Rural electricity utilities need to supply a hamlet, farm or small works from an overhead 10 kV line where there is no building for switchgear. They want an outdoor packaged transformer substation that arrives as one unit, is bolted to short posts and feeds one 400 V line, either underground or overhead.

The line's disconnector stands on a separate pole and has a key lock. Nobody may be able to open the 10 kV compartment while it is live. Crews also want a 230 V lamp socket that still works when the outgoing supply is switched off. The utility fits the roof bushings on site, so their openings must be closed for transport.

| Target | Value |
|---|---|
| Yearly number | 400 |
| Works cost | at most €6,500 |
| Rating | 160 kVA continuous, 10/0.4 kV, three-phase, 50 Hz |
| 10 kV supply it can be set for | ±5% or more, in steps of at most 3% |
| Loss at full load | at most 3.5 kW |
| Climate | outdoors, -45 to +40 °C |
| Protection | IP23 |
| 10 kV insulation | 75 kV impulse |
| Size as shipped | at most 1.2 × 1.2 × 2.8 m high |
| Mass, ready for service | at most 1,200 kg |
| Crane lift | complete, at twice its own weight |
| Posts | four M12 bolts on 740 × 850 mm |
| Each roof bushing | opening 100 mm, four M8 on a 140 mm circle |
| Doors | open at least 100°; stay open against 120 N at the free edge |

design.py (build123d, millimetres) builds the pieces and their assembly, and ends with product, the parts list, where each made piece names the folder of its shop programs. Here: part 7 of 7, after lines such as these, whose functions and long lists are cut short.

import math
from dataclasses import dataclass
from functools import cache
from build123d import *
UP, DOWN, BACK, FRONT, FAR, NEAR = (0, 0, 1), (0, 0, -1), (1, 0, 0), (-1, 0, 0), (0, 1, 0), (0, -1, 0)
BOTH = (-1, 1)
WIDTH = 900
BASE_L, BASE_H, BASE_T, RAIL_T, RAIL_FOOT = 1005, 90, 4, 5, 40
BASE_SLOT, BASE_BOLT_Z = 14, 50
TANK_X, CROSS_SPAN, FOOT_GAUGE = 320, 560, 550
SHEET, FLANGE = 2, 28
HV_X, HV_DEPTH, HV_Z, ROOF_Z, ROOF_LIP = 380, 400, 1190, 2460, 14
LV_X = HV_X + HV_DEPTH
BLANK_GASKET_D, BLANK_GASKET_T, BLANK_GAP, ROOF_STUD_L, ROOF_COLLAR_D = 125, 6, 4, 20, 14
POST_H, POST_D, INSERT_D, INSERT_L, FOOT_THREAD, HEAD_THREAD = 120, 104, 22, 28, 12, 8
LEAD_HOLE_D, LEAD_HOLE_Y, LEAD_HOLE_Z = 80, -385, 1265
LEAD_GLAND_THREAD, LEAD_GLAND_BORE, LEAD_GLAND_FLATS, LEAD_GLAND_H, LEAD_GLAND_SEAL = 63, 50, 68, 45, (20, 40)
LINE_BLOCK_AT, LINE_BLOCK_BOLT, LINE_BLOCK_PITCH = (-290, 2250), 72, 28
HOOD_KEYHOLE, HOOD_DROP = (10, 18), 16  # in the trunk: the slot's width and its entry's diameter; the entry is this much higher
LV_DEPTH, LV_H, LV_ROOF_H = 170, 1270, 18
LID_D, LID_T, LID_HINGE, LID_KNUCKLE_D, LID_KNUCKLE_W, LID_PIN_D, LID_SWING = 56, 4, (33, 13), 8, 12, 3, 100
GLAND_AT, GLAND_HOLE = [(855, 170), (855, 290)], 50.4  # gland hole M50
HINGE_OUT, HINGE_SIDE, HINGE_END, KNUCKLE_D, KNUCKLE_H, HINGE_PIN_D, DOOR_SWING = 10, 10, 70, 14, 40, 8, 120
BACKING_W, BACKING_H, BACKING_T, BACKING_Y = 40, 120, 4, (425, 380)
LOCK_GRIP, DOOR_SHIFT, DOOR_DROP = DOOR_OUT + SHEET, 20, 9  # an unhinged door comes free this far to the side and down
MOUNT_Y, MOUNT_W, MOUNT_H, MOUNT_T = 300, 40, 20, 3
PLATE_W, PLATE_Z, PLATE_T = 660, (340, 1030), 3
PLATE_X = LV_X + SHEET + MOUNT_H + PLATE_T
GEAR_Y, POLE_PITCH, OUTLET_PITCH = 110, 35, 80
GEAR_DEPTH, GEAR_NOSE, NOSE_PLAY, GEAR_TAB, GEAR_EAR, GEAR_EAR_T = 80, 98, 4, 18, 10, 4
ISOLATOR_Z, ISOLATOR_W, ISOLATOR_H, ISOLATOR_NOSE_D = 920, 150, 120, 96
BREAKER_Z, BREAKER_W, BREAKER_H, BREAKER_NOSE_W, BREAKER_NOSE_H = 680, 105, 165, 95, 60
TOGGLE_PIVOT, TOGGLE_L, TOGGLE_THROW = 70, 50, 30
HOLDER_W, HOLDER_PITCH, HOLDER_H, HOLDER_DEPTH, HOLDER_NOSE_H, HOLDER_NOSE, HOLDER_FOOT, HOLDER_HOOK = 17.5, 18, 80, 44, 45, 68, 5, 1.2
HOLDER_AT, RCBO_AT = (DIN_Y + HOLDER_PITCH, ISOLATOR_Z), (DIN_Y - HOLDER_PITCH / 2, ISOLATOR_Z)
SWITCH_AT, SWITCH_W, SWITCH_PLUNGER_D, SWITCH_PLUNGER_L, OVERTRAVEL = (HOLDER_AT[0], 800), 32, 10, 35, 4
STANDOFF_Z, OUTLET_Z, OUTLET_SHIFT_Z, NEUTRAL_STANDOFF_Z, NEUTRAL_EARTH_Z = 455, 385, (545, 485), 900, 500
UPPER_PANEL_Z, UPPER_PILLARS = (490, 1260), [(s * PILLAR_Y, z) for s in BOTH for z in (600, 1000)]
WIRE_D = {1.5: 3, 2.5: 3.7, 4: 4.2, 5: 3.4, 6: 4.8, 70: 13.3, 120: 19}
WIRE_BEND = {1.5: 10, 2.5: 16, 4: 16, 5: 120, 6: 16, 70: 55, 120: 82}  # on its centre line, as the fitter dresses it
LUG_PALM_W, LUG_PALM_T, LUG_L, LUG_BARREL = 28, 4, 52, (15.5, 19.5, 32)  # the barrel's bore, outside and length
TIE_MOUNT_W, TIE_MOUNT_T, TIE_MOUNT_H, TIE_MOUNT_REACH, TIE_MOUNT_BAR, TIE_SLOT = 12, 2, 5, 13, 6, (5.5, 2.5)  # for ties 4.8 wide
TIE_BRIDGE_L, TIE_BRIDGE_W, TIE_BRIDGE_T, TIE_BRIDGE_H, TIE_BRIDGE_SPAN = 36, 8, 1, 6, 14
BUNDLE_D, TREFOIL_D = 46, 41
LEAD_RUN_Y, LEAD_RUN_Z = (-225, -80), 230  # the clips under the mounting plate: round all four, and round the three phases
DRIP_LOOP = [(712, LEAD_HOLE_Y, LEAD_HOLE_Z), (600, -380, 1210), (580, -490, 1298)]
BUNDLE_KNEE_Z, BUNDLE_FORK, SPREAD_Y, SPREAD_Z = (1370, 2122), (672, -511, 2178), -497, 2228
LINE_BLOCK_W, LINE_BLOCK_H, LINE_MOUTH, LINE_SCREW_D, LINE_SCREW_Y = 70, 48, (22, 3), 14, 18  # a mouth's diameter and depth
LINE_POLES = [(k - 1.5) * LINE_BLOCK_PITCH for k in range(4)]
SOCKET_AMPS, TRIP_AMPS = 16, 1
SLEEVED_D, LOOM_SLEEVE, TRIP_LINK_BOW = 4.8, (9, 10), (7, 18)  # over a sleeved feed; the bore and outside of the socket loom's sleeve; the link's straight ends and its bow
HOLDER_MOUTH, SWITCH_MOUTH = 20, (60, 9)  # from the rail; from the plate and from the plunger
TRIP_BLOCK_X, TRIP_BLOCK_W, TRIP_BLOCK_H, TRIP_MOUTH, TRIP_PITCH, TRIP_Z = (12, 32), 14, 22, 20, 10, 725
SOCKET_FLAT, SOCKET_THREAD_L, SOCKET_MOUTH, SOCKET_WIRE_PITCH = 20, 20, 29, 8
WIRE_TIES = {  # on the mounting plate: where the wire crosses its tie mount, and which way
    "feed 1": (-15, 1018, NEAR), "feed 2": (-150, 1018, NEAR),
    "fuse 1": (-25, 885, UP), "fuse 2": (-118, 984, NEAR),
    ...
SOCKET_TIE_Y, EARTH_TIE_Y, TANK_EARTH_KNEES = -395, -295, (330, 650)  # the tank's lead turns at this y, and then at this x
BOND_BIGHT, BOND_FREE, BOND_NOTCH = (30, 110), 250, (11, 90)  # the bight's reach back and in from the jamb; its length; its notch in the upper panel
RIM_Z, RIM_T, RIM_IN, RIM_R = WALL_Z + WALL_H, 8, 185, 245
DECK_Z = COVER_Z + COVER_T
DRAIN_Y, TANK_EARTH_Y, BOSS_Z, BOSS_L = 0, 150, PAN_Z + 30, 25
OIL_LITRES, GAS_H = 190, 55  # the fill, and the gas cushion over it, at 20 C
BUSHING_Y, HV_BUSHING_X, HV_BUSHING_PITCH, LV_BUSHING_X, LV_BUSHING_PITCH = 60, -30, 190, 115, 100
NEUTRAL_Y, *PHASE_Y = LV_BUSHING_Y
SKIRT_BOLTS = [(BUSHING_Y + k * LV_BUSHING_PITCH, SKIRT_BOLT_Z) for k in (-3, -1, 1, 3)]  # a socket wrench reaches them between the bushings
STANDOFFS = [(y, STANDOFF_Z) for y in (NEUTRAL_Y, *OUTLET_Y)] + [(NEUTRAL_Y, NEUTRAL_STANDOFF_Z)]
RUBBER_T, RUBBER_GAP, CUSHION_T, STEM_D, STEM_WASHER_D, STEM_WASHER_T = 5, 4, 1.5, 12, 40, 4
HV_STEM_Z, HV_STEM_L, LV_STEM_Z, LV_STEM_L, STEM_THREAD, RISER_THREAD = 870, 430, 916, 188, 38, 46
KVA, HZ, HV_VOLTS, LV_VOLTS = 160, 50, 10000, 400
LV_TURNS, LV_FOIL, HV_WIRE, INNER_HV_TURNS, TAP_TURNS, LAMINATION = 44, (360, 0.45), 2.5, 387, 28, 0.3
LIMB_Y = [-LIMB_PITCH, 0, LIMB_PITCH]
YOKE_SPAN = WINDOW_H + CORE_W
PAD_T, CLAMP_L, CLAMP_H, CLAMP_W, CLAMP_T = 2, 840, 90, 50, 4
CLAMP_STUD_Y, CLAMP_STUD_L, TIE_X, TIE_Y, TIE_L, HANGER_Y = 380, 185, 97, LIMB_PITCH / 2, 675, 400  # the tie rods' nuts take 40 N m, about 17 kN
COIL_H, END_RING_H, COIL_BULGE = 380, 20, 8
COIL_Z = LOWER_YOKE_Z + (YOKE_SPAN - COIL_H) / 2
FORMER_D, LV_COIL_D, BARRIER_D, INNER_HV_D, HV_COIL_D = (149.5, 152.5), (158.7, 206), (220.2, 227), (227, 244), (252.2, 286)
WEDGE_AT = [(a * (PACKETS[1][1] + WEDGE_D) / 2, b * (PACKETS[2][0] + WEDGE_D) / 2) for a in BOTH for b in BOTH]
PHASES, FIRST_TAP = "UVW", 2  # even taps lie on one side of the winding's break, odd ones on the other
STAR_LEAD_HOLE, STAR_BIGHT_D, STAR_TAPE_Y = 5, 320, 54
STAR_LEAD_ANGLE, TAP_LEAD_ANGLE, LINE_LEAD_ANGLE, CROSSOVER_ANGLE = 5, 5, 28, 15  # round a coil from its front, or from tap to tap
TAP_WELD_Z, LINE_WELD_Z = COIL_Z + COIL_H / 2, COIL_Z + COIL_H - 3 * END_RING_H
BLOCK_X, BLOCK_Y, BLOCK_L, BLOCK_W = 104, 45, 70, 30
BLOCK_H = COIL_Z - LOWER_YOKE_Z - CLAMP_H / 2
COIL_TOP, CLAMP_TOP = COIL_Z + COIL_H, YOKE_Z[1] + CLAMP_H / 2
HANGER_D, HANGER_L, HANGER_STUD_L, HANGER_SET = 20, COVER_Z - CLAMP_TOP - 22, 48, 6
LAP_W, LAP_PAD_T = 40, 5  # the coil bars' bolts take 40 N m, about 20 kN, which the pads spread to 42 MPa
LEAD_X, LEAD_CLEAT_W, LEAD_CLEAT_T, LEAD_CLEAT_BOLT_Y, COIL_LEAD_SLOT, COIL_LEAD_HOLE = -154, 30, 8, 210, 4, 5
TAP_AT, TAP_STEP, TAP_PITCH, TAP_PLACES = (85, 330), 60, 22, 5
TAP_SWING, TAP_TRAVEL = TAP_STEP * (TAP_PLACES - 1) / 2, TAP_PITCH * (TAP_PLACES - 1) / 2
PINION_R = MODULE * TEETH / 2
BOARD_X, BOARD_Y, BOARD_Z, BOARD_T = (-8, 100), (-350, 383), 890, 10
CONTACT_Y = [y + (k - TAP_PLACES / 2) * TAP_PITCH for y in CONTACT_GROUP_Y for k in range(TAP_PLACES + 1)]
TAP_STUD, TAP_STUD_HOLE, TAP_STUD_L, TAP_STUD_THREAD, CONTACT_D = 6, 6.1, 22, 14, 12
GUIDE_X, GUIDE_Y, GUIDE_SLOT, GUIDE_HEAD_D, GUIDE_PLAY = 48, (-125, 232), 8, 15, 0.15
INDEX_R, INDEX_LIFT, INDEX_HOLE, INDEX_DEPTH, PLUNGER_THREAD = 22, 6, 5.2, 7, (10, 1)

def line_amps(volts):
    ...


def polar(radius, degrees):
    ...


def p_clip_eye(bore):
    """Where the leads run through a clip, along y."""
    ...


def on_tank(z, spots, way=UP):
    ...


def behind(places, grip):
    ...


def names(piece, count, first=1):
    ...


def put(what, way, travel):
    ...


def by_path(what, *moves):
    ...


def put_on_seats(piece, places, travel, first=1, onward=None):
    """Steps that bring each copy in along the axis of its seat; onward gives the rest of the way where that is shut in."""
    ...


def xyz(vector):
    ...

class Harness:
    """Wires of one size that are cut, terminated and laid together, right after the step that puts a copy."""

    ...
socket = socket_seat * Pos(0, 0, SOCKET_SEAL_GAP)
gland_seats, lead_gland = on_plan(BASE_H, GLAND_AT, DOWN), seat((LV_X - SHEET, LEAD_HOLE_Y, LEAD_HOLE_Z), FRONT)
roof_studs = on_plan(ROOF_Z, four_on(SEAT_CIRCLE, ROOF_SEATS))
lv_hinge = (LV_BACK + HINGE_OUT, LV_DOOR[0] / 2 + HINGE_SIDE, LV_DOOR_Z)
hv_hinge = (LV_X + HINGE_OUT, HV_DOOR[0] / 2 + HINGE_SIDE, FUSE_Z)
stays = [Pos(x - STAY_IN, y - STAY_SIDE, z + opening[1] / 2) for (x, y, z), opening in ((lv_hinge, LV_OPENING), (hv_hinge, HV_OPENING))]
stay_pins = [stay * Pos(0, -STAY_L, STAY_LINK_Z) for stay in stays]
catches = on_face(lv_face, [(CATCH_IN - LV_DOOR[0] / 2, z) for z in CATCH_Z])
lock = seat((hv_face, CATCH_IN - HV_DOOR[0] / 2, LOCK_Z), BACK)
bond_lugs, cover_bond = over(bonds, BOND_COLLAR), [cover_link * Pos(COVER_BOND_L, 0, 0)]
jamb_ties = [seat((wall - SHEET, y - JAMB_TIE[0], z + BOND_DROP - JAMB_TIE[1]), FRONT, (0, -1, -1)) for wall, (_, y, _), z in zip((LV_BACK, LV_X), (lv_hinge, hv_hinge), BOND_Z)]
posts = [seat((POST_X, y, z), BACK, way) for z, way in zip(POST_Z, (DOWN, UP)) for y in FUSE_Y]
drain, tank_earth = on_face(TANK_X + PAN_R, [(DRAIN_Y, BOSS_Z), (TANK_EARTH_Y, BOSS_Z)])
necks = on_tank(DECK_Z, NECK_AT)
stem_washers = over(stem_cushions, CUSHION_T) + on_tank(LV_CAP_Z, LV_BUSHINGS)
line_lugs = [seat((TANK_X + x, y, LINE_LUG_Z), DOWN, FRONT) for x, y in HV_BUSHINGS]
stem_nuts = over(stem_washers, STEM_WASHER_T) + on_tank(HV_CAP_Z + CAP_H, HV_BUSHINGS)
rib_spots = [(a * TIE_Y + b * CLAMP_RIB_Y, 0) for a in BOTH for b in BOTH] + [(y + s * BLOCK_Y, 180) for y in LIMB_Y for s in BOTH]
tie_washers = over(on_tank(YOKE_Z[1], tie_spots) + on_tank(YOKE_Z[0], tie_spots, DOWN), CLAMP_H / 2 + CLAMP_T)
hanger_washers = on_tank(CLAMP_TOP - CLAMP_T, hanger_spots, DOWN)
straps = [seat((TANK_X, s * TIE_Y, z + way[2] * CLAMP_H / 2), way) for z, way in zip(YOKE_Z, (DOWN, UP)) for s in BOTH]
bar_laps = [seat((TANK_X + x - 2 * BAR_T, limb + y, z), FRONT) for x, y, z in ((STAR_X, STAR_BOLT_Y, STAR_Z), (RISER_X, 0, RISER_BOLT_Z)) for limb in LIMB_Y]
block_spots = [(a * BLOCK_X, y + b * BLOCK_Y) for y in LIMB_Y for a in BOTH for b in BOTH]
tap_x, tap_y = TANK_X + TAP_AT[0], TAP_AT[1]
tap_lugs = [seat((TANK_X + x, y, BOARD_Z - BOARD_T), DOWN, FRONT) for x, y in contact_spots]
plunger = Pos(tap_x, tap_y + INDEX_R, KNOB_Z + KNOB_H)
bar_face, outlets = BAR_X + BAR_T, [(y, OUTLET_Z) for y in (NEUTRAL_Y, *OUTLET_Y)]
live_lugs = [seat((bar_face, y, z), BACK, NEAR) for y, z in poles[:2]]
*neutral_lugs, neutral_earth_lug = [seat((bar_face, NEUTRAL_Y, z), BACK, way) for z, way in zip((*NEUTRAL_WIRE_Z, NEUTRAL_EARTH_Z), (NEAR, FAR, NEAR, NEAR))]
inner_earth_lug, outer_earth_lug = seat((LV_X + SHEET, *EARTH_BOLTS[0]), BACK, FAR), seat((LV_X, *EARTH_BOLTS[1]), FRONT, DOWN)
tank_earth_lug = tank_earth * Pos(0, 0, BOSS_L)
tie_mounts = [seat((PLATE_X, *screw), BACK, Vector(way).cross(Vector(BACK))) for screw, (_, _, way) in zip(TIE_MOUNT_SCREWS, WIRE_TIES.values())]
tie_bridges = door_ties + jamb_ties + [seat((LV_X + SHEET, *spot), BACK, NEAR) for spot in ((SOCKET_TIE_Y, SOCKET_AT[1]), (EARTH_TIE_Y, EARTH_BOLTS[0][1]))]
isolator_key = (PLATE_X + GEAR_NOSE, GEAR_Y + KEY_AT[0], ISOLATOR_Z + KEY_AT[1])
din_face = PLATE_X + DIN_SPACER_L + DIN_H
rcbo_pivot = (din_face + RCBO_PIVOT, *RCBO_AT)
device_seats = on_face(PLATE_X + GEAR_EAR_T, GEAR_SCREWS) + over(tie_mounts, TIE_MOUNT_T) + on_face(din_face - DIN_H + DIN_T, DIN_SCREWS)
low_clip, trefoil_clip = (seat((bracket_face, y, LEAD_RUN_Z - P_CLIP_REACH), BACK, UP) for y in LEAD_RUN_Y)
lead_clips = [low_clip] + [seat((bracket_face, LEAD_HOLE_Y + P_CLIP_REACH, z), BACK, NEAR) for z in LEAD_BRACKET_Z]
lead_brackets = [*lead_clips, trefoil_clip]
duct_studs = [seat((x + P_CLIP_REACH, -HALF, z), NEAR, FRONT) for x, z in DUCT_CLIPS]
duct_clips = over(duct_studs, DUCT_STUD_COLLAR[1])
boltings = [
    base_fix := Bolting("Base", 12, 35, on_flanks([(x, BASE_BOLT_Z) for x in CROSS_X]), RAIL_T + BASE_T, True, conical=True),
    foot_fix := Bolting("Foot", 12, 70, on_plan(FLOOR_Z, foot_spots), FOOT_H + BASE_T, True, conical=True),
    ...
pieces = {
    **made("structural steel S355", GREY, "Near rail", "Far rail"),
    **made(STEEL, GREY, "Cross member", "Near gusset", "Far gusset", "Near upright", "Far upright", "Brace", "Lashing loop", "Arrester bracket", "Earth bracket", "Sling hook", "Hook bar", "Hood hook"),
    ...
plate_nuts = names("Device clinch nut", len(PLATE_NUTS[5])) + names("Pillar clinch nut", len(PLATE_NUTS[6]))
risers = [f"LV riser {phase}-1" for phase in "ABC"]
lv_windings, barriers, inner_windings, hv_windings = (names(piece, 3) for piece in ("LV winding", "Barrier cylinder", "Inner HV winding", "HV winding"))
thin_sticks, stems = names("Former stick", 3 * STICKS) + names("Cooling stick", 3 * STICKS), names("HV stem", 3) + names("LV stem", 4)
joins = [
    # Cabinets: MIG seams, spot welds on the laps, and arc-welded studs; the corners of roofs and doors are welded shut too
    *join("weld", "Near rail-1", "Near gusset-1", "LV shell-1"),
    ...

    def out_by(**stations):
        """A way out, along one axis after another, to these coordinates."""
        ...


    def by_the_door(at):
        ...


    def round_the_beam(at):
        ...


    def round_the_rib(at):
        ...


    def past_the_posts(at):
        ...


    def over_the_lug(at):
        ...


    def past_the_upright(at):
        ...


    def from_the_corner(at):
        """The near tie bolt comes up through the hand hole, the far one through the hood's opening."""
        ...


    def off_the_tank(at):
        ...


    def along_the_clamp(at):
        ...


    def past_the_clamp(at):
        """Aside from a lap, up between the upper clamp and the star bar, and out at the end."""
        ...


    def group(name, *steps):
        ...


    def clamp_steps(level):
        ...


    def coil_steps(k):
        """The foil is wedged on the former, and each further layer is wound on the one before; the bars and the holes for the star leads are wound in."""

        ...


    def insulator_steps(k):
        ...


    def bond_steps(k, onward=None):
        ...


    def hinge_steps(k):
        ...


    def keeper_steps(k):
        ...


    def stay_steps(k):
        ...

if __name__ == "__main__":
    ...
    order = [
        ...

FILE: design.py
        group(
            "cover",
            {"put": ["Tank cover-1"]},
            put([*names("Lifting lug", 2), *names("Cover neck", 2), "Thermometer pocket-1", "Tap gland-1", *names("Bushing stud", 12), "Earth stud-5"], UP, 120),
            put(names("Hanger", 4) + names("Board post", 4), DOWN, 100), put(names("Setting nut", 4), DOWN, HANGER_STUD_L),
            put("@tap spindle", UP, 260), put("Shaft E-clip-1", BACK, 30), put("Tap pinion-1", DOWN, 120), put("Cross pin-1", BACK, 40), put(["Plunger body-1", "Plunger pin-1"], UP, 40),
            put(names("HV bushing gasket", 3) + names("LV bushing gasket", 4), UP, 60),
            put(names("HV porcelain", 3) + names("LV porcelain", 4), UP, 180),
            put(names("Collar cushion", 3), UP, 260), put(names("Bushing ring", 3), UP, 260), put(names("Bushing washer", 12), UP, 25), put(names("Bushing nut", 12), UP, 25),
            put(names("Cover cushion", 4), DOWN, 80), put(names("LV inner porcelain", 4), DOWN, 80), *[put(f"@stem {k + 1}", DOWN, HV_STEM_L) for k in range(len(stems))],
            put(names("Stem seal", 7), UP, 70), put(names("Bushing cap", 3), UP, 70), put(names("Stem cushion", 7), DOWN, 50),
            *put_on_seats("Stem washer", stem_washers, 50), *put_on_seats("Stem nut", stem_nuts, 50),
            put(names("Riser pad", 4), DOWN, 50), put(["Star bar-1", *risers], DOWN, 50), put(names("Riser pad", 4, 5), DOWN, 25), put(names("Riser washer", 4), DOWN, 25), put(names("Riser nut", 4), DOWN, 25),
            put("@tap switch", DOWN, 120), *board_fix.steps(),
        ),
        *[group(f"coil {k}", *coil_steps(k)) for k in (1, 2, 3)],
        *[group(f"clamp {k + 1}", {"put": [f"Yoke clamp-{k + 1}"]}, put(names("Clamp rib", len(rib_spots), k * len(rib_spots) + 1), way, CLAMP_W)) for k, way in enumerate([BACK, FRONT] * 2)],
        group(
            "active part",  # the core is stacked, and its top yoke laid in, sheet by sheet
            {"put": ["Lower yoke-1"]}, put([*names("Outer limb", 2), "Middle limb-1"], UP, 150), *clamp_steps(0), put(names("Coil block", 12), UP, YOKE_SPAN),
            put(names("Yoke shield", 2), UP, YOKE_SPAN), *[put(f"@coil {k}", UP, YOKE_SPAN) for k in (1, 2, 3)],
            put(names("Limb wedge", 3 * len(WEDGE_AT)), UP, YOKE_SPAN), put(names("Phase barrier", 2), UP, YOKE_SPAN), put(names("Yoke shield", 2, 3), UP, 150),
            *put_on_seats("Coil block", on_tank(COIL_TOP, block_spots), 2, 13, off_the_tank), put("Top yoke-1", UP, 300), *clamp_steps(1),
            *put_on_seats("Strap pad", straps, 30), *put_on_seats("Yoke strap", straps, 30),
            put(names("Tie rod", 4), UP, TIE_L + 20), *put_on_seats("Tie washer", tie_washers, 25), *put_on_seats("Tie nut", tie_washers, 25),
            put(["Core earth strip-1", "Lead cleat-1"], UP, 50), *core_earth_fix.steps(far_side=out_by(y=-TIE_Y - LAP_W, x=BASE_L)), *lead_fix.steps(far_side=off_the_tank),
            put("@cover", UP, 300), *put_on_seats("Hanger washer", hanger_washers, 23, onward=along_the_clamp), *put_on_seats("Hanger nut", hanger_washers, 20, onward=along_the_clamp),
            # The coil bars are bolted once the hangers are set
            *put_on_seats("Coil bar pad", bar_laps, 2, onward=past_the_clamp), put(names("Coil bar pad", len(bar_laps), len(bar_laps) + 1), BACK, 100), *coil_bar_fix.steps(past_the_clamp),
            *[by_path(names(piece, len(tap_lugs)), (0, 0, -14), (-RIM_R, 0, 0)) for piece in ("Tap lead lug", "Tap washer", "Tap nut")],
            *[by_path(names(f"Line lead {piece}", 3), (0, 0, -21), (-RIM_R, 0, 0)) for piece in ("lug", "washer", "nut")],
        ),
        group(
            "transformer",  # the active part is dried before it goes in, and the tank is filled under vacuum
            {"put": ["@tank"]}, put("Cover gasket-1", UP, 30), put("@active part", UP, WIDTH), *cover_fix.steps(far_side=off_the_tank),
            put("Earth link washer-1", UP, 20), put("Cover earth link-1", UP, 20), *cover_earth_fix.steps(far_side=off_the_tank),
            put(["Filler relief valve-1", "Oil level gauge-1", "Pocket plug-1", "Earth stud washer-5"], UP, 150), put("Earth stud nut-5", UP, 20),
            put("Earth lug-3", BACK, 30), *tank_earth_fix.steps(),
        ),
        *[group(f"mounting rail {k}", {"put": [f"Mounting rail-{k}"]}, put(names("Rail clinch nut", 2, 2 * k - 1), FRONT, 30)) for k in (1, 2)],
        *[group(f"lead bracket {k}", {"put": [f"Lead bracket-{k}"]}, put(f"Bracket clinch nut-{k}", FRONT, 60)) for k in range(1, len(lead_brackets) + 1)],
        group("trunk floor", {"put": ["Trunk floor-1"]}, put(names("Skirt clinch nut", len(SKIRT_BOLTS)), BACK, 20)),
        group("LV roof", {"put": ["LV roof-1"]}, put(names("Lap gusset", 2, 9), DOWN, 30)),
        group(
            "LV cabinet",
            {"put": ["LV shell-1"]}, put(names("Cleat clinch nut", 4), FRONT, 20), put("Earth stud-3", NEAR, 20), put("Hinge backing-1", UP, 2 * BACKING_H), put("Stay beam-1", UP, 100), put("Stay pivot-1", UP, 120),
            *[put(f"@{part} {k + 1}", BACK, 200) for part, count in (("mounting rail", 2), ("lead bracket", len(lead_brackets))) for k in range(count)],
            *put_on_seats("Tie bridge", jamb_ties[:1], 20, 3, by_the_door), *put_on_seats("Tie bridge", tie_bridges[4:], LV_DEPTH / 2, 5, by_the_door),
            put(names("Lap gusset", 2, 5), UP, 200), put(names("Lap gusset", 2, 7), UP, 200), put(names("Lap seat", 2, 3), UP, 200),
            put("LV floor-1", DOWN, 50), put(names("LV frame rail", 2), BACK, 30), put("@LV roof", UP, 30),
            put(["Near trunk side-1", "Far trunk side-1"], FRONT, 50), put("@trunk floor", DOWN, 35),
            put("Lashing loop-3", NEAR, 30), put("Lashing loop-4", FAR, 30),
        ),
        *[group(f"insulator {k}", *insulator_steps(k)) for k in range(1, 7)],
        group("duct", {"put": ["Lead duct-1"]}, put("Lead duct-2", UP, 20), put(names("Duct strap", 3), NEAR, 80)),
        group(
            "HV rear wall",
            {"put": ["HV rear wall-1"]}, put(names("Long door lip", 2), BACK, 30), put(names("Short door lip", 2), BACK, 30), put(["Earth stud-4", "Tie bridge-4"], FRONT, 40),
            put("Hinge backing-2", FRONT, 60), put("Stay beam-2", FRONT, 60), put("Stay pivot-2", DOWN, 20), put("Lap flashing-1", BACK, 30), put("Lap rib-1", FRONT, 60),
        ),
        group(
            "HV floor",
            {"put": ["HV floor-1"]}, put(names("Floor clinch nut", 2), UP, 20), put(names("Lap gusset", 2), UP, 40), put(names("Lap gusset", 2, 3), UP, 40), put(names("Lap seat", 2), UP, 40),
            put("Wire cover-1", UP, 40), put("Wire cover lid-1", UP, 20),
        ),
        *[group(f"hook {k}", {"put": [f"Sling hook-{k}"]}, put(f"Hook bar-{k}", DOWN, 30)) for k in (1, 2)],
        group(
            "HV cabinet",
            {"put": ["HV shell-1"]}, put("Hook backing-1", FAR, 30), put("Hook backing-2", NEAR, 30),
            put("@HV rear wall", BACK, 100), put("@HV floor", DOWN, 160), put("HV roof-1", UP, 30), *put_on_seats("Roof stud", roof_studs, 20), *put_on_seats("Duct clip stud", duct_studs, 20),
            put([*names("Arrester bracket", 3), "Earth bracket-1", "Drip ledge-1"], FRONT, 30),
            put("@hook 1", NEAR, 30), put("@hook 2", FAR, 30), put("Lashing loop-1", NEAR, 30), put("Lashing loop-2", FAR, 30),
            *floor_fix.steps(far_side=by_the_door), *side_fix.steps(far_side=by_the_door), *arrester_fix.steps(),
            put(names("Roof gasket", 3), UP, 30), put(names("Blanking plate", 3), UP, 30), *put_on_seats("Roof washer", roof_studs, 30), *put_on_seats("Roof nut", roof_studs, 30),
            put("Duct grommet-1", NEAR, 20), put("Line terminal-1", BACK, 30), *line_fix.steps(far_side=round_the_beam),
            *[by_path(f"@insulator {k}", (POST_H, 0, 0), *by_the_door(post.position)) for k, post in enumerate(posts, 1)], *post_fix.steps(),
        ),
        group(
            "LV gear",
            {"put": ["Mounting plate-1"]}, put(plate_nuts, FRONT, 20), put(["Isolator-1", "Isolator handle-1", "Isolator key-1"], BACK, 30), put(["Breaker-1", "Breaker toggle-1"], BACK, 30),
            put(["Panel switch-1", "Switch plunger-1"], BACK, 30), put(names("Rail spacer", 2) + names("Tie mount", len(tie_mounts)), BACK, 30), put("DIN rail-1", BACK, 30),
            put(names("Device screw", len(device_seats)), BACK, 20), put(names("Breaker screw", 4), BACK, 100),
            put(names("Bar standoff", len(STANDOFFS)) + names("Panel pillar", len(UPPER_PILLARS)) + names("Short pillar", len(guard_fix.seats)), BACK, 20),
            put("LV fuse-1", BACK, 20), put(["Socket breaker-1", "Socket breaker toggle-1"], BACK, 20),
        ),

        group(
            "LV door",
            {"put": ["LV door-1"]}, *hinge_steps(1), put([*names("LV door stiffener", 2), "Stay rail-1", "Earth stud-1", "Tie bridge-1"], FRONT, 60), *keeper_steps(1),
            put("LV door seal-1", FRONT, 30), *[put([f"Catch body-{k}", f"Catch handle-{k}"], BACK, 40) for k in (1, 2)], put(names("Lock nut", 2), FRONT, 40), *bond_steps(1),
            put(names("Tongue", 2), FRONT, 20), put(names("Tongue washer", 2), FRONT, 20), put(names("Tongue screw", 2), FRONT, 20),
        ),
        group(
            "HV door",
            {"put": ["HV door-1"]}, *hinge_steps(2), put([*names("HV door stiffener", 2), "Stay rail-2", "Earth stud-2", "Tie bridge-2"], FRONT, 60), *keeper_steps(2),
            put("HV door seal-1", FRONT, 30), put(["Lock body-1", "Lock barrel-1"], BACK, 40), put("Lock nut-3", FRONT, 40), *bond_steps(2),
            put("Tongue-3", FRONT, 20), put("Tongue washer-3", FRONT, 20), put("Tongue screw-3", FRONT, 20),
        ),
        group(
            "hood",
            {"put": ["Hood-1"]}, put("Near hood cheek-1", NEAR, 40), put("Far hood cheek-1", FAR, 40), put(names("Hood hook", 2), BACK, 20),
            put([*names("Hood clinch nut", 2), "Warning plate-1"], FRONT, 20),
        ),
        {"put": ["Near rail-1"]}, put(names("Cross member", 2), UP, 100), put("Far rail-1", FAR, 60), *base_fix.steps(far_side=out_by(z=BASE_BOLT_Z / 2, x=-100)),
        put("@LV cabinet", UP, 100), put(["Near gusset-1", "Far gusset-1"], FRONT, 160),
        put("Near upright-1", NEAR, 60), put("Far upright-1", FAR, 60), *upright_fix.steps(),
        put(names("Cable gland", 2), DOWN, 20), put(names("Gland nut", 2), UP, 20),
        put(["Socket outlet-1", "Socket gasket-1", "Socket lid-1", "Socket lid seal-1", "Blind grommet-1"], NEAR, 50), put("Socket nut-1", FAR, 40), *bond_steps(3, by_the_door),
        by_path("@transformer", (0, 0, 1.5), (-BASE_L, 0, 0)), *foot_fix.steps(out_by(z=BOSS_Z, y=-WIDTH)),
        by_path("Trunk skirt-1", (0, 0, 60), (20, 0, 0), (0, 0, 300)), *skirt_fix.steps(),
        put("@LV gear", BACK, 200), *plate_fix.steps(), put("Lower cleat-1", BACK, 200),
        by_path(["Neutral bar-1", "Feed bar A-1", "Feed bar B-1", "Feed bar C-1"], (0, 0, 35), (600, 0, 0)),
        put([*names("Link bar", 3), *names("Outer outlet bar", 2), "Middle outlet bar-1"], BACK, 200), *standoff_fix.steps(),
        put([*names("Live wire lug", 2), "Neutral wire lug-1", *names("Small wire lug", 2), "Neutral earth lug-1"], BACK, 200), *pole_fix.steps(),
        *[step for bolting in (neutral_fix, wire_fix) for step in bolting.steps(far_side=out_by(y=NEUTRAL_Y - 60, x=BASE_L))],
        *put_on_seats("Earth lug", [inner_earth_lug], 20, onward=by_the_door), *put_on_seats("Earth lug", [outer_earth_lug], 20, 2, past_the_upright), *earth_fix.steps(past_the_upright, over_the_lug),
        put("Upper cleat-1", BACK, 200), *cleat_fix.steps(), put(names("Terminal washer", 4), UP, 40), put(names("Terminal nut", 4), UP, 40),
        put("@HV cabinet", UP, 300), *lap_fix.steps(by_the_door, round_the_rib), *lap_tie_fix.steps(by_the_door, from_the_corner),
        put("Brace-1", NEAR, 60), put("Brace-2", FAR, 60), *brace_fix.steps(far_side=by_the_door),
        by_path("Lead gland-1", (-120, 0, 0), (0, 0, -130), (0, -200, 0)), *put_on_seats("Lead gland nut", behind([lead_gland], 2 * SHEET), 20, onward=by_the_door),
        # The outgoing leads are bolted on, threaded one by one through gland and grommet, and clipped; then the duct and the drip plate close over them
        put(names("Cable lug", 4), BACK, 200), *outlet_fix.steps(far_side=out_by(z=OUTLET_Z - 2 * LUG_L, x=BASE_L)),
        *put_on_seats("Lead clip", lead_clips, 30, onward=out_by(y=-MOUNT_Y, x=BASE_L)), put("Trefoil clip-1", BACK, 200), *bundle_fix.steps(),
        *put_on_seats("Lead clip", duct_clips, 30, len(lead_clips) + 1), *put_on_seats("Duct clip washer", duct_clips, 20), *put_on_seats("Duct clip nut", duct_clips, 20),
        put("@duct", NEAR, 80), *duct_fix.steps(far_side=past_the_posts), put("Drip plate-1", DOWN, 20), *drip_fix.steps(), *bond_steps(4, by_the_door),
        by_path(["HV link A-1", "HV link B-1", "HV link C-1"], (0, 0, 40), (250, 0, 0), (0, 0, 350), (400, 0, 0)),
        by_path(names("Entry link", 3), (100, 0, 0), (0, 0, -250), (400, 0, 0)),
        put(names("Fuse stop", 6), BACK, 300), put(names("Fuse clip", 6), BACK, 300), *clip_fix.steps(),
        put(names("Terminal washer", 3, 5), UP, 40), put(names("Terminal nut", 3, 5), UP, 40),
        by_path("@hood", (0, 0, HOOD_DROP), (-450, 0, 0)), *hood_fix.steps(past_the_posts), put(names("Fuse", 3), BACK, 300),
        put(["Supply shroud-1", "Lower panel-1"], BACK, 200), *guard_fix.steps(), put("Upper panel-1", BACK, 100), *panel_fix.steps(), *stay_steps(1), *stay_steps(2),
        # The hinges are welded to the cabinets with the bare doors in place; the doors come off their pins for coating, and are hung again open.
        # The HV door's pins are then welded into their lower halves from below, so that no punch can drive them out on a live line.
        *[by_path(door, (0, DOOR_SHIFT, 0), (0, 0, -DOOR_DROP), (150, 0, 0)) for door in ("@LV door", "@HV door")],
    ]

    def on_mount(harness, name, across):
        """A tie on the mounting plate, round wires that are this much across."""
        y, z, way = WIRE_TIES[name]
        return harness.hold(name, (PLATE_X + TIE_MOUNT_H + across / 2, y, z), way, tie=f"Tie mount-{list(WIRE_TIES).index(name) + 1}")

    def on_bridge(harness, name, k, across):
        place = tie_bridges[k - 1] * Pos(0, 0, TIE_BRIDGE_H + across / 2)
        return harness.hold(name, place.position, place.x_axis.direction, tie=f"Tie bridge-{k}")

    def on_coil(phase, diameter, angle, z):
        """The angle is counted from the coil's front toward +y."""
        x, y = polar(diameter / 2, 180 - angle)
        return Vector(TANK_X + x, LIMB_Y[phase] + y, z)

    def din_mouth(y, way):
        return Vector(din_face + HOLDER_MOUTH, y, ISOLATOR_Z) + Vector(way) * HOLDER_H / 2

    def coil_lead(net, phase, angle, z, stud, lug, place, size):
        """Paper-covered, from its cold weld on an HV winding up the coil, to which cotton tape binds it, and through the cleat to its lug."""
        harness, bend, lying = Harness(f"Coil lead {net}", "Line lead nut-3", 6), WIRE_BEND[6], HV_COIL_D[1] + WIRE_D[6]
        weld, foot = on_coil(phase, HV_COIL_D[1], angle, z), on_coil(phase, lying, angle, z + bend / 2)
        harness.end("coil", hv_windings[phase], "weld", weld, (foot - weld).normalized())
        tape = harness.hold("tape", on_coil(phase, lying, angle, COIL_TOP - END_RING_H / 2), UP, by="tape", on=f"End ring-{phase + 4}")
        mouth = harness.lug("lug", stud, lug, place, size, 6)
        cleat = harness.hold("cleat", (TANK_X + LEAD_X, mouth.Y, CLAMP_TOP + LEAD_CLEAT_T / 2), UP, by="Lead cleat-1")
        round_the_block = [(cleat.X, tape.Y, COIL_TOP + BLOCK_H)] if angle == LINE_LEAD_ANGLE else []
        harness.run("coil", foot, "tape", tape + (0, 0, bend), *round_the_block, cleat - (0, 0, bend), "cleat", (cleat.X, cleat.Y, mouth.Z), "lug")
        harness.wire(net, "coil.1", "lug.1", "flex paper brown", hv_amps)
        return harness

    def line_lead(phase):
        return coil_lead(f"1{PHASES[phase]}", phase, LINE_LEAD_ANGLE, LINE_WELD_Z, f"HV stem-{phase + 1}", f"Line lead lug-{phase + 1}", line_lugs[phase], STEM_D)

    def tap_lead(k):
        phase, tap = divmod(k, TAP_PLACES + 1)
        return coil_lead(f"{PHASES[phase]}{FIRST_TAP + tap}", phase, (tap - TAP_PLACES / 2) * TAP_LEAD_ANGLE, TAP_WELD_Z, f"Tap contact-{k + 1}", f"Tap lead lug-{k + 1}", tap_lugs[k], TAP_STUD)

    def star_point():
        """Each inner HV winding is wound on from a copper tail, cold-welded to its wire and threaded through its end ring; the three are taped to the blocks and meet in one crimped sleeve."""
        harness = Harness("HV star point", "@coil 3", 6)
        face, z = TANK_X - BLOCK_X - BLOCK_L / 2, COIL_Z - BLOCK_H / 2
        harness.splice("star", (face - WIRE_D[6], TIE_Y, z), FAR)
        for k, (phase, side, wires) in enumerate(((0, 1, 1), (1, -1, 1), (1, 1, 2), (2, -1, 1)), 1):
            block = block_spots.index((-BLOCK_X, LIMB_Y[phase] + side * BLOCK_Y)) + 1
            harness.hold(f"tape {k}", (face - wires * WIRE_D[6] / 2, LIMB_Y[phase] + side * STAR_TAPE_Y, z), FAR, by="tape", on=f"Coil block-{block}")
        for phase, (side, *way) in enumerate(((1, "tape 1", "tape 2", "tape 3"), (1, "tape 3", "star"), (-1, "tape 4", "star"))):
            root = on_coil(phase, sum(INNER_HV_D) / 2, side * STAR_LEAD_ANGLE, COIL_Z + END_RING_H)
            harness.end(PHASES[phase], inner_windings[phase], "weld", root, DOWN, after=f"Inner end ring-{phase + 1}")
            harness.run(PHASES[phase], (root.X, root.Y, z), on_coil(phase, STAR_BIGHT_D, side * STAR_LEAD_ANGLE, z), harness.at[way[0]] - (0, side * BLOCK_W / 3, 0), *way)
            harness.wire("1N", f"{PHASES[phase]}.1", "star.1", "flex paper brown", hv_amps)
        return harness

    def crossover(phase):
        """The wire's own way across the cooling duct, from the inner HV winding to the outer."""
        harness, duct = Harness(f"Crossover {PHASES[phase]}", hv_windings[phase], round(math.pi * HV_WIRE**2 / 4)), (INNER_HV_D[1] + HV_COIL_D[0]) / 2
        start, *between, end = (on_coil(phase, duct, k * CROSSOVER_ANGLE / 3, COIL_TOP - END_RING_H - WIRE_D[harness.size]) for k in range(-3, 4))
        harness.end("inner", inner_windings[phase], "lead", start, (between[0] - start).normalized())
        harness.end("outer", hv_windings[phase], "lead", end, (between[-1] - end).normalized())
        harness.run("inner", *between, "outer")
        harness.wire(f"{PHASES[phase]}1", "inner.1", "outer.1", "aluminium enamelled brown", hv_amps)
        return harness

    def outgoing_leads():
        """Sheathed single cores, from the outgoing terminals up the cabinet's corner, out by the gland, through the drip loop and up the duct, over the brace and round to the line terminal."""
        harness = Harness("Outgoing leads", f"Duct clip nut-{len(duct_clips)}", 120, dressed=False)
        eyes = [harness.hold(f"clip {k}", (clip * Pos(p_clip_eye(BUNDLE_D))).position, clip.y_axis.direction, by=f"Lead clip-{k}") for k, clip in enumerate(lead_clips + duct_clips, 1)]
        x, knees = eyes[0].X, [Vector(eye.X, eye.Y, z) for eye, z in zip((eyes[len(lead_clips)], eyes[-1]), BUNDLE_KNEE_Z)]
        slope = (Vector(BUNDLE_FORK) - knees[1]).normalized()
        harness.hold("trefoil", (trefoil_clip * Pos(p_clip_eye(TREFOIL_D))).position, NEAR, by="Trefoil clip-1")
        harness.hold("gland", (lead_gland * Pos(0, 0, sum(LEAD_GLAND_SEAL) / 2)).position, FRONT, by="Lead gland-1")
        fork = harness.hold("fork", BUNDLE_FORK, slope)
        harness.run("trefoil", "clip 1", (x, LEAD_HOLE_Y, LEAD_RUN_Z), "clip 2", "clip 3", "clip 4", (x, LEAD_HOLE_Y, LEAD_HOLE_Z), "gland", cover="ties")
        harness.run("gland", *DRIP_LOOP, knees[0], "clip 5", "clip 6", "clip 7", cover="ties")
        harness.run("clip 7", knees[1], "fork")
        cores = [
            ("PEN", "blue", "Neutral bar-1", "clip 1"), ("L1", "brown", "Outer outlet bar-1", "trefoil", lv_amps),
            ("L2", "black", "Middle outlet bar-1", "trefoil", lv_amps), ("L3", "grey", "Outer outlet bar-2", "trefoil", lv_amps),
        ]
        for k, (net, colour, bar, joins_at, *amps) in enumerate(cores):
            mouth = (LV_X + LINE_BLOCK_H / 2, LINE_BLOCK_AT[0] - LINE_BLOCK_W / 2, LINE_BLOCK_AT[1] + LINE_POLES[k])
            lug = harness.end(f"{net} bar", bar, "ring M10", (bar_face + LUG_BARREL[1] / 2, outlets[k][0], OUTLET_Z - LUG_L), DOWN, drawn=f"Cable lug-{k + 1}", row=BACK)
            pole = harness.end(f"X1 {net}", "Line terminal-1", "ferrule", mouth, NEAR)
            harness.run(f"{net} bar", (lug.X, lug.Y, LEAD_RUN_Z), joins_at)
            harness.run("fork", fork + slope * LINE_BLOCK_PITCH, (pole.X, SPREAD_Y, SPREAD_Z + LINE_POLES[k]), pole - (0, LINE_BLOCK_PITCH, 0), f"X1 {net}")
            harness.cables.append({"kind": "1x120 XLPE flex cable white", "d": WIRE_D[120], "from": f"{net} bar", "to": f"X1 {net}", "cores": [[net, "1", "1", colour, *amps]]})
        return harness

    def socket_feed():
        """Live with the isolator open, and so orange; sleeved and tied clear of the bars, as only the HV fuses stand ahead of it."""
        harness = Harness("Socket feed", bars_bolted, 4)
        lug = harness.lug("bar", "Feed bar A-1", "Live wire lug-1", live_lugs[0], 8, 6)
        first, last = (on_mount(harness, name, SLEEVED_D) for name in ("feed 1", "feed 2"))
        pole = harness.end("QF2", "Socket breaker-1", "ferrule", din_mouth(rcbo_poles[0], UP), UP)
        harness.run("bar", *harness.jog(lug, first, NEAR), "feed 1", "feed 2", (last.X, pole.Y, last.Z), (pole.X, pole.Y, last.Z), "QF2", cover="orange sleeve")
        harness.wire("2U", "bar.1", "QF2.1", "flex orange", SOCKET_AMPS)
        return harness

    def socket_neutral():
        harness = Harness("Socket neutral", bars_bolted, 4)
        lug = harness.lug("bar", "Neutral bar-1", "Neutral wire lug-1", neutral_lugs[0], 6, 6)
        pole = harness.end("QF2", "Socket breaker-1", "ferrule", din_mouth(rcbo_poles[1], UP), UP)
        harness.run("bar", lug - (0, WIRE_BEND[4], 0), (pole.X, pole.Y, lug.Z), "QF2")
        harness.wire("PEN", "bar.1", "QF2.3", "flex blue", SOCKET_AMPS)
        return harness

    def socket_loom():
        """From the socket's breaker out by a notch of the shroud; the earth wire joins it, and all three pass the plate's edge and the outgoing leads in a sleeve."""
        harness, bend = Harness("Socket loom", bars_bolted, 2.5), WIRE_BEND[2.5]
        mouths = {pin: xyz((socket * Pos(-SOCKET_FLAT, k * SOCKET_WIRE_PITCH, -SOCKET_MOUTH)).position) for pin, k in (("L", 1), ("N", 0), ("PE", -1))}
        poles = harness.end("QF2", "Socket breaker-1", "ferrule", din_mouth(RCBO_AT[0], DOWN), DOWN, pins={pin: xyz(din_mouth(y, DOWN)) for pin, y in zip("24", rcbo_poles)})
        outlet = harness.end("XS1", "Socket outlet-1", "ferrule", mouths["N"], FRONT, pins=mouths)
        lug = harness.lug("bar", "Neutral bar-1", "Small wire lug-2", neutral_lugs[2], 6, 2.5)
        first, second = (on_mount(harness, name, 2 * WIRE_D[2.5]) for name in ("socket 1", "socket 2"))
        low, rising = (on_mount(harness, name, WIRE_D[2.5]) for name in ("PE 1", "PE 2"))
        meet = harness.hold("meet", (PLATE_X + LOOM_SLEEVE[1], -MOUNT_Y, outlet.Z), NEAR)
        wall = on_bridge(harness, "wall", 5, LOOM_SLEEVE[1])
        harness.run("QF2", (poles.X, poles.Y, first.Z), (first.X, poles.Y, first.Z), "socket 1", (first.X, second.Y, first.Z), "socket 2", (second.X, second.Y, meet.Z), "meet")
        harness.run("bar", *harness.jog(lug, low, NEAR), "PE 1", (low.X, rising.Y, low.Z), "PE 2", (rising.X, rising.Y, meet.Z), "meet")
        harness.run("meet", (meet.X, -PLATE_W / 2 - bend, meet.Z), wall + (0, bend, 0), "wall", (wall.X, outlet.Y, wall.Z), "XS1", cover=f"grey sleeve {LOOM_SLEEVE[0]}")
        harness.wire("XL", "QF2.2", "XS1.L", "flex brown", SOCKET_AMPS)
        harness.wire("XN", "QF2.4", "XS1.N", "flex blue", SOCKET_AMPS)
        harness.wire("PE", "bar.1", "XS1.PE", "flex green-yellow")
        return harness

    def trip_feed():
        """Sleeved and tied clear of the bars up to its fuse."""
        harness = Harness("Trip feed", bars_bolted, 4)
        lug = harness.lug("bar", "Link bar-1", "Live wire lug-2", live_lugs[1], 8, 6)
        first, last = (on_mount(harness, name, SLEEVED_D) for name in ("fuse 1", "fuse 2"))
        pole = harness.end("FU4", "LV fuse-1", "ferrule", din_mouth(HOLDER_AT[0], UP), UP)
        harness.run("bar", lug - (0, WIRE_BEND[4], 0), (first.X, first.Y, lug.Z), "fuse 1", (first.X, first.Y, last.Z), "fuse 2", (last.X, pole.Y, last.Z), (pole.X, pole.Y, last.Z), "FU4", cover="sleeve")
        harness.wire("1L1", "bar.1", "FU4.1", "flex black", TRIP_AMPS)
        return harness

    def trip_link():
        """Its bow lets the second ferrule go in."""
        harness, (neck, bow) = Harness("Trip link", bars_bolted, 1.5), TRIP_LINK_BOW
        fuse = harness.end("FU4", "LV fuse-1", "ferrule", din_mouth(HOLDER_AT[0], DOWN), DOWN)
        switch = harness.end("SQ1", "Panel switch-1", "ferrule", switch_mouths[1], UP)
        harness.run("FU4", fuse - (0, 0, neck), (fuse + switch) / 2 + (0, bow, 0), switch + (0, 0, neck), "SQ1")
        harness.wire("101", "FU4.2", "SQ1.11", "flex red", TRIP_AMPS)
        return harness

    def trip_loom():
        """From the panel switch out by a notch of the shroud and behind the neutral bar to the breaker's shunt trip, and back to that bar."""
        harness, bend = Harness("Trip loom", bars_bolted, 1.5), WIRE_BEND[1.5]
        block = Vector(PLATE_X + TRIP_MOUTH, GEAR_Y - BREAKER_W / 2 - TRIP_BLOCK_W, TRIP_Z)
        switch = harness.end("SQ1", "Panel switch-1", "ferrule", switch_mouths[0], DOWN)
        coil = harness.end("QF1", "Breaker-1", "ferrule", block, NEAR, pins={pin: xyz(block - (0, 0, s * TRIP_PITCH / 2)) for pin, s in zip(("C1", "C2"), BOTH)})
        lug = harness.lug("bar", "Neutral bar-1", "Small wire lug-1", neutral_lugs[1], 6, 2.5)
        first, last, under = on_mount(harness, "trip 1", WIRE_D[1.5]), on_mount(harness, "trip 2", 2 * WIRE_D[1.5]), switch.Z - bend - WIRE_D[1.5]
        harness.run("SQ1", (switch.X, switch.Y, under), (first.X, switch.Y, under), (first.X, switch.Y, first.Z), "trip 1", "trip 2", *harness.jog(last, coil - (0, TRIP_PITCH, 0), FAR), "QF1")
        harness.run("bar", *harness.jog(lug, last - (0, TIE_MOUNT_W / 2, 0), FAR), "trip 2")
        harness.wire("102", "SQ1.12", "QF1.C1", "flex red", TRIP_AMPS)
        harness.wire("PEN", "bar.1", "QF1.C2", "flex blue", TRIP_AMPS)
        return harness

    def neutral_earth_lead():
        harness, straight = Harness("Neutral earth lead", "Earth nut-2", 70), WIRE_BEND[70] / 2
        lug = harness.lug("bar", "Neutral bar-1", "Neutral earth lug-1", neutral_earth_lug, 8, 70)
        plate, wall = on_mount(harness, "earth", WIRE_D[70]), on_bridge(harness, "wall", 6, WIRE_D[70])
        harness.lug("bolt", "Earth bolt-1", "Earth lug-1", inner_earth_lug, 12, 70)
        harness.run("bar", (lug.X, plate.Y, lug.Z), plate + (0, 0, straight), "earth", (plate.X, plate.Y, wall.Z), wall + (0, straight, 0), "wall", "bolt")
        harness.wire("PE", "bar.1", "bolt.1", "flex green-yellow")
        return harness

    def tank_earth_lead():
        harness, (y, x) = Harness("Tank earth lead", "Earth nut-2", 70), TANK_EARTH_KNEES
        boss = harness.lug("boss", "Earth boss-1", "Earth lug-3", tank_earth_lug, 12, 70)
        bolt = harness.lug("bolt", "Earth bolt-2", "Earth lug-2", outer_earth_lug, 12, 70)
        harness.run("boss", (boss.X, y, boss.Z), (x, bolt.Y, boss.Z), (bolt.X, bolt.Y, boss.Z), "bolt")
        harness.wire("PE", "boss.1", "bolt.1", "flex green-yellow")
        return harness

    def door_bond(k, door):
        """Tied behind the jamb and on the door, so that neither lug is flexed; the bight between them folds away from the seal."""
        harness, bend = Harness(f"{door} bond", f"Earth stud nut-{k + 2}", 6), WIRE_BEND[6]
        lug = harness.lug("frame", f"Earth stud-{k + 2}", f"Door bond lug-{k + 2}", bond_lugs[k + 1], 6, 6)
        harness.lug("door", f"Earth stud-{k}", f"Door bond lug-{k}", bond_lugs[k - 1], 6, 6)
        jamb, leaf = on_bridge(harness, "jamb", k + 2, WIRE_D[6]), on_bridge(harness, "leaf", k, WIRE_D[6])
        harness.run("frame", lug - (0, 0, bend), jamb + (0, bend, bend), "jamb")
        harness.runs.append(["jamb", BOND_FREE, xyz((jamb.X - BOND_BIGHT[0], jamb.Y - BOND_BIGHT[1], (jamb.Z + leaf.Z) / 2)), "leaf"])
        harness.run("leaf", "door")
        harness.wire("PE", "frame.1", "door.1", "flex green-yellow")
        return harness

    hv_amps, lv_amps, bars_bolted = round(line_amps(HV_VOLTS), 2), round(line_amps(LV_VOLTS)), "Neutral wire nut-3"
    rcbo_poles = [RCBO_AT[0] + s * HOLDER_PITCH / 2 for s in BOTH]
    switch_mouths = [Vector(PLATE_X, *SWITCH_AT) + (*SWITCH_MOUTH, s * SWITCH_W / 2) for s in BOTH]

    # 10 kV, 9.24 A, from the line: entry links, fuses, HV links, bushings, line leads, HV windings in star; six tap leads a phase.
    # 400 V, 231 A, from the LV windings: risers, feed bars, isolator Q1, link bars, breaker QF1, outlet bars; four XLPE leads of 120 mm2 to the line terminal X1.
    # 230 V, 16 A, from feed bar A, ahead of the isolator, for a lamp while that is open: the 30 mA breaker QF2, the socket XS1, back through QF2 to the neutral bar; a third wire earths the socket.
    # 230 V, 1 A, from link bar A: the LV fuse FU4, the panel switch SQ1, the shunt trip of QF1, back to the neutral bar.
    # Earth: the neutral bar and the tank each to an earth bolt by 70 mm2, each door to its cabinet, the core to its clamp, the cover to the rim;
    # the hood, the panels and the covers through their screws and studs, on bare seats.
    # Keys: the open isolator frees the key of the line disconnector, and that, once open and earthed, frees the key of the HV door.
    # The hood's screws are reached only through the open HV door, so it comes off only for work on the dead transformer: a tap change, or cleaning the bushings.
    harnesses = [
        *[crossover(phase) for phase in range(3)], star_point(),
        *[line_lead(phase) for phase in range(3)], *[tap_lead(k) for k in range(len(CONTACT_Y))],
        socket_feed(), socket_neutral(), socket_loom(), trip_feed(), trip_link(), trip_loom(),
        neutral_earth_lead(), tank_earth_lead(), outgoing_leads(), door_bond(1, "LV door"), door_bond(2, "HV door"),
    ]

    def hinge(name, on, moves, at, axis, limits, **words):
        return {"name": name, "type": "hinge", "on": on, "moves": moves, "at": list(at), "axis": list(axis), "range": limits, **words}

    def latch_copies(k):
        return [f"Tongue-{k}", f"Tongue washer-{k}", f"Tongue screw-{k}"]

    def door_copies(k):
        own = ("Stay rail", "Stay spring", "Earth stud", "Door bond lug", "Tie bridge", "Earth stud washer", "Earth stud nut")
        return [f"{piece}-{k}" for piece in own] + names("Stay rivet", 2, 2 * k - 1) + names("Door knuckle", 2, 2 * k - 1)

    product = {
        "name": "Outdoor packaged transformer substation, 160 kVA, 10/0.4 kV",
        "yearly": 400,
        "pieces": pieces,
        "bodies": {
            "frame": ["Near rail-1"],
            "LV stay": ["Stay link-1", "Stay pin-1"],
            "LV door": ["LV door-1", "LV door seal-1", *names("LV door stiffener", 2), *names("Catch body", 2), *names("Lock nut", 2), *door_copies(1)],
            "lower catch": ["Catch handle-1", *latch_copies(1)],
            "upper catch": ["Catch handle-2", *latch_copies(2)],
            "HV stay": ["Stay link-2", "Stay pin-2"],
            "HV door": ["HV door-1", "HV door seal-1", *names("HV door stiffener", 2), "Lock body-1", "Lock nut-3", *door_copies(2)],
            "HV lock": ["Lock barrel-1", *latch_copies(3)],
            "isolator handle": ["Isolator handle-1"],
            "isolator key": ["Isolator key-1"],
            "breaker toggle": ["Breaker toggle-1"],
            "socket breaker toggle": ["Socket breaker toggle-1"],
            "socket lid": ["Socket lid-1", "Socket lid seal-1"],
            "switch plunger": ["Switch plunger-1"],
            "tap spindle": ["Tap shaft-1", "Shaft E-clip-1", "Tap pinion-1", "Tap handle-1", "Shaft O-ring-1", *names("Cross pin", 2), "Plunger body-1"],
            "tap plunger": ["Plunger pin-1"],
            "tap slider": ["Tap rack-1", *names("Tap bridge", 3), *names("Bridge rivet", 6)],
        },
        "joins": joins,
        "joints": [
            # A shut catch or lock is held by its tongue, which the door's seal presses on the jamb; the stays swing only as far as their doors take them
            hinge("LV door", "frame", "LV door", lv_hinge, UP, [0, DOOR_SWING], after={"lower catch": 90, "upper catch": 90}),
            hinge("lower catch", "LV door", "lower catch", catches[0].position, BACK, [0, 90], holds_by=["Catch body-1", "Catch handle-1"]),
            hinge("upper catch", "LV door", "upper catch", catches[1].position, BACK, [0, 90], holds_by=["Catch body-2", "Catch handle-2"]),
            hinge("HV door", "frame", "HV door", hv_hinge, UP, [0, DOOR_SWING], after={"HV lock": 90}),
            hinge("HV lock", "HV door", "HV lock", lock.position, BACK, [0, 90], after={"isolator": 90, "isolator key": 90}, holds_by=["Lock body-1", "Lock barrel-1"]),
            {"name": "LV stay", "type": "hinge", "on": "frame", "moves": "LV stay", "at": list(stays[0].position), "axis": UP},
            {"name": "HV stay", "type": "hinge", "on": "frame", "moves": "HV stay", "at": list(stays[1].position), "axis": UP},
            hinge("isolator", "frame", "isolator handle", (PLATE_X + GEAR_NOSE, GEAR_Y, ISOLATOR_Z), BACK, [0, 90], holds_by=["Isolator-1", "Isolator handle-1"]),
            hinge("isolator key", "frame", "isolator key", isolator_key, BACK, [0, 90], after={"isolator": 90}, holds_by=["Isolator-1", "Isolator key-1"]),
            hinge("breaker", "frame", "breaker toggle", (PLATE_X + TOGGLE_PIVOT, GEAR_Y, BREAKER_Z), FAR, [0, TOGGLE_THROW], holds_by=["Breaker-1", "Breaker toggle-1"]),
            hinge("socket breaker", "frame", "socket breaker toggle", rcbo_pivot, FAR, [0, TOGGLE_THROW], holds_by=["Socket breaker-1", "Socket breaker toggle-1"]),
            hinge("socket lid", "frame", "socket lid", (socket * Pos(0, *LID_HINGE)).position, FRONT, [0, LID_SWING], holds_by=["Socket outlet-1", "Socket lid-1"]),
            # With the upper panel off, the plunger springs out beyond this range
            {"name": "panel switch", "type": "slide", "on": "frame", "moves": "switch plunger", "at": [PLATE_X + GEAR_DEPTH, *SWITCH_AT], "axis": FRONT, "range": [0, OVERTRAVEL]},
            hinge("tap", "frame", "tap spindle", (tap_x, tap_y, DECK_Z), UP, [-TAP_SWING, TAP_SWING], after={"tap plunger": INDEX_LIFT}, holds_by=["Plunger pin-1", "Tap gland-1"]),
            {"name": "tap plunger", "type": "slide", "on": "tap spindle", "moves": "tap plunger", "at": list(plunger.position), "axis": UP, "range": [0, INDEX_LIFT]},
            {"name": "tap rack", "type": "slide", "on": "frame", "moves": "tap slider", "at": [TANK_X + GUIDE_X, 0, BOARD_Z], "axis": NEAR, "range": [-TAP_TRAVEL, TAP_TRAVEL]},
        ],
        "stops": [
            {"joint": "LV door", "at": DOOR_SWING, "between": ["Stay rail-1", "Stay pin-1"]},
            {"joint": "HV door", "at": DOOR_SWING, "between": ["Stay rail-2", "Stay pin-2"]},
            {"joint": "panel switch", "at": 0, "between": ["Switch plunger-1", "Upper panel-1"]},
            {"joint": "panel switch", "at": OVERTRAVEL, "between": ["Switch plunger-1", "Panel switch-1"]},
            *[{"joint": "tap rack", "at": s * TAP_TRAVEL, "between": ["Tap rack-1", "Guide pin-1"]} for s in BOTH],
            *[{"joint": "tap plunger", "at": lift, "between": ["Plunger pin-1", "Plunger body-1"]} for lift in (0, INDEX_LIFT)],
        ],
        "loops": [{"between": [f"{side} door", f"{side} stay"], "type": "slot", "at": list(pin.position), "axis": UP, "along": FAR} for side, pin in zip(("LV", "HV"), stay_pins)],
        "couples": [{"follows": "tap rack", "drive": "tap", "ratio": math.radians(PINION_R), "between": ["Tap rack-1", "Tap pinion-1"]}],
        "bends": [[f"Stay spring-{k}", f"Stay pin-{k}"] for k in (1, 2)],
        "harnesses": [harness.listed() for harness in harnesses],

        # The oil swells into 16.5 litres of dry air under the cover, 8.7% of the fill; at -45 C it still covers the HV terminals and the tap changer.
        # The valve keeps the tank within 0.3 bar either way, at which the fins' folds carry 190 MPa of their 235, the fanned fins' upper ends 180, the rim's legs and the girders 150.
        "fills": [{"in": "Tank floor-1", "of": "mineral oil", "litres": OIL_LITRES}],
        "stands": False,
        "mounted": ["Near rail-1", "Far rail-1"],  # bolted to the posts on site; in the works it stands on these rails
        "order": order,
        "show": [
            {"move": {"socket lid": LID_SWING}, "seconds": 0.4},
            {"move": {"socket lid": 0}, "seconds": 0.2},
            {"move": {"lower catch": 90, "upper catch": 90}, "seconds": 0.6},
            {"move": {"LV door": 110}, "seconds": 1.4},
            {"move": {"breaker": TOGGLE_THROW, "socket breaker": TOGGLE_THROW}, "seconds": 0.4},
            {"move": {"isolator": 90}, "seconds": 0.5},
            {"move": {"isolator key": 90}, "seconds": 0.3},
            {"move": {"HV lock": 90}, "seconds": 0.5},
            {"move": {"HV door": 110}, "seconds": 1.4},
            {"move": {"tap plunger": INDEX_LIFT}, "seconds": 0.3},
            {"move": {"tap": TAP_SWING}, "seconds": 0.8},
            {"move": {"tap plunger": 0}, "seconds": 0.3},
        ],
        "spec": {
            "size": [1035, 1070, ROOF_Z + ROOF_STUD_L],
            "grams": 930000,
            "volts": HV_VOLTS, "amps": round(line_amps(HV_VOLTS), 2), "hz": HZ, "ka": 20, "bil_kv": 75, "cooling": "ONAN", "ip": "IP23",  # 20 kA is what the fuses break, not what the links carry
            "watts_lost": 2985,  # 410 in the core; at 75 C and the middle tap, 920 in the LV and 1585 in the HV windings, and about 70 in bars and tank
            "use": "outdoor", "celsius": [-45, 40],  # the NBR seals are of a low-temperature compound
            "flows": [{"of": "mineral oil", "bar": 0.3, "in": list((necks[0] * Pos(0, 0, 10)).position), "out": list((drain * Pos(0, 0, 5)).position), "bore": 12}],
            "mates": [
                ["Tank cover-1", "tank hole 24/250", [TANK_X + HV_BUSHING_X, BUSHING_Y, DECK_Z], UP],  # one seat serves 12 to 36 kV
                ["Tank cover-1", "tank hole 1/250", [TANK_X + LV_BUSHING_X, NEUTRAL_Y, DECK_Z], UP],
                ["HV porcelain-2", "bushing 24/250"],  # a 12 kV bushing with the same foot
                ["LV porcelain-1", "bushing 1/250"],
                ["Entry link-2", "bar end 25"],
                ["Middle outlet bar-1", "bar end 30"],
                ["Neutral bar-1", "bar end 30"],
                ["Cable lug-1", "lug M10"],
                ["DIN rail-1", "DIN rail"],
                ["LV fuse-1", "DIN foot"],
                ["Socket breaker-1", "DIN foot"],
                ["LV floor-1", "gland hole M50", [*GLAND_AT[0], BASE_H], DOWN],
                ["HV rear wall-1", "gland hole M63", list(lead_gland.position), FRONT],
            ],
            "swap": {"pull": BACK, "grip": "Fuse-2", "release": "HV lock", "live": False, "tools": False},
        },
    }
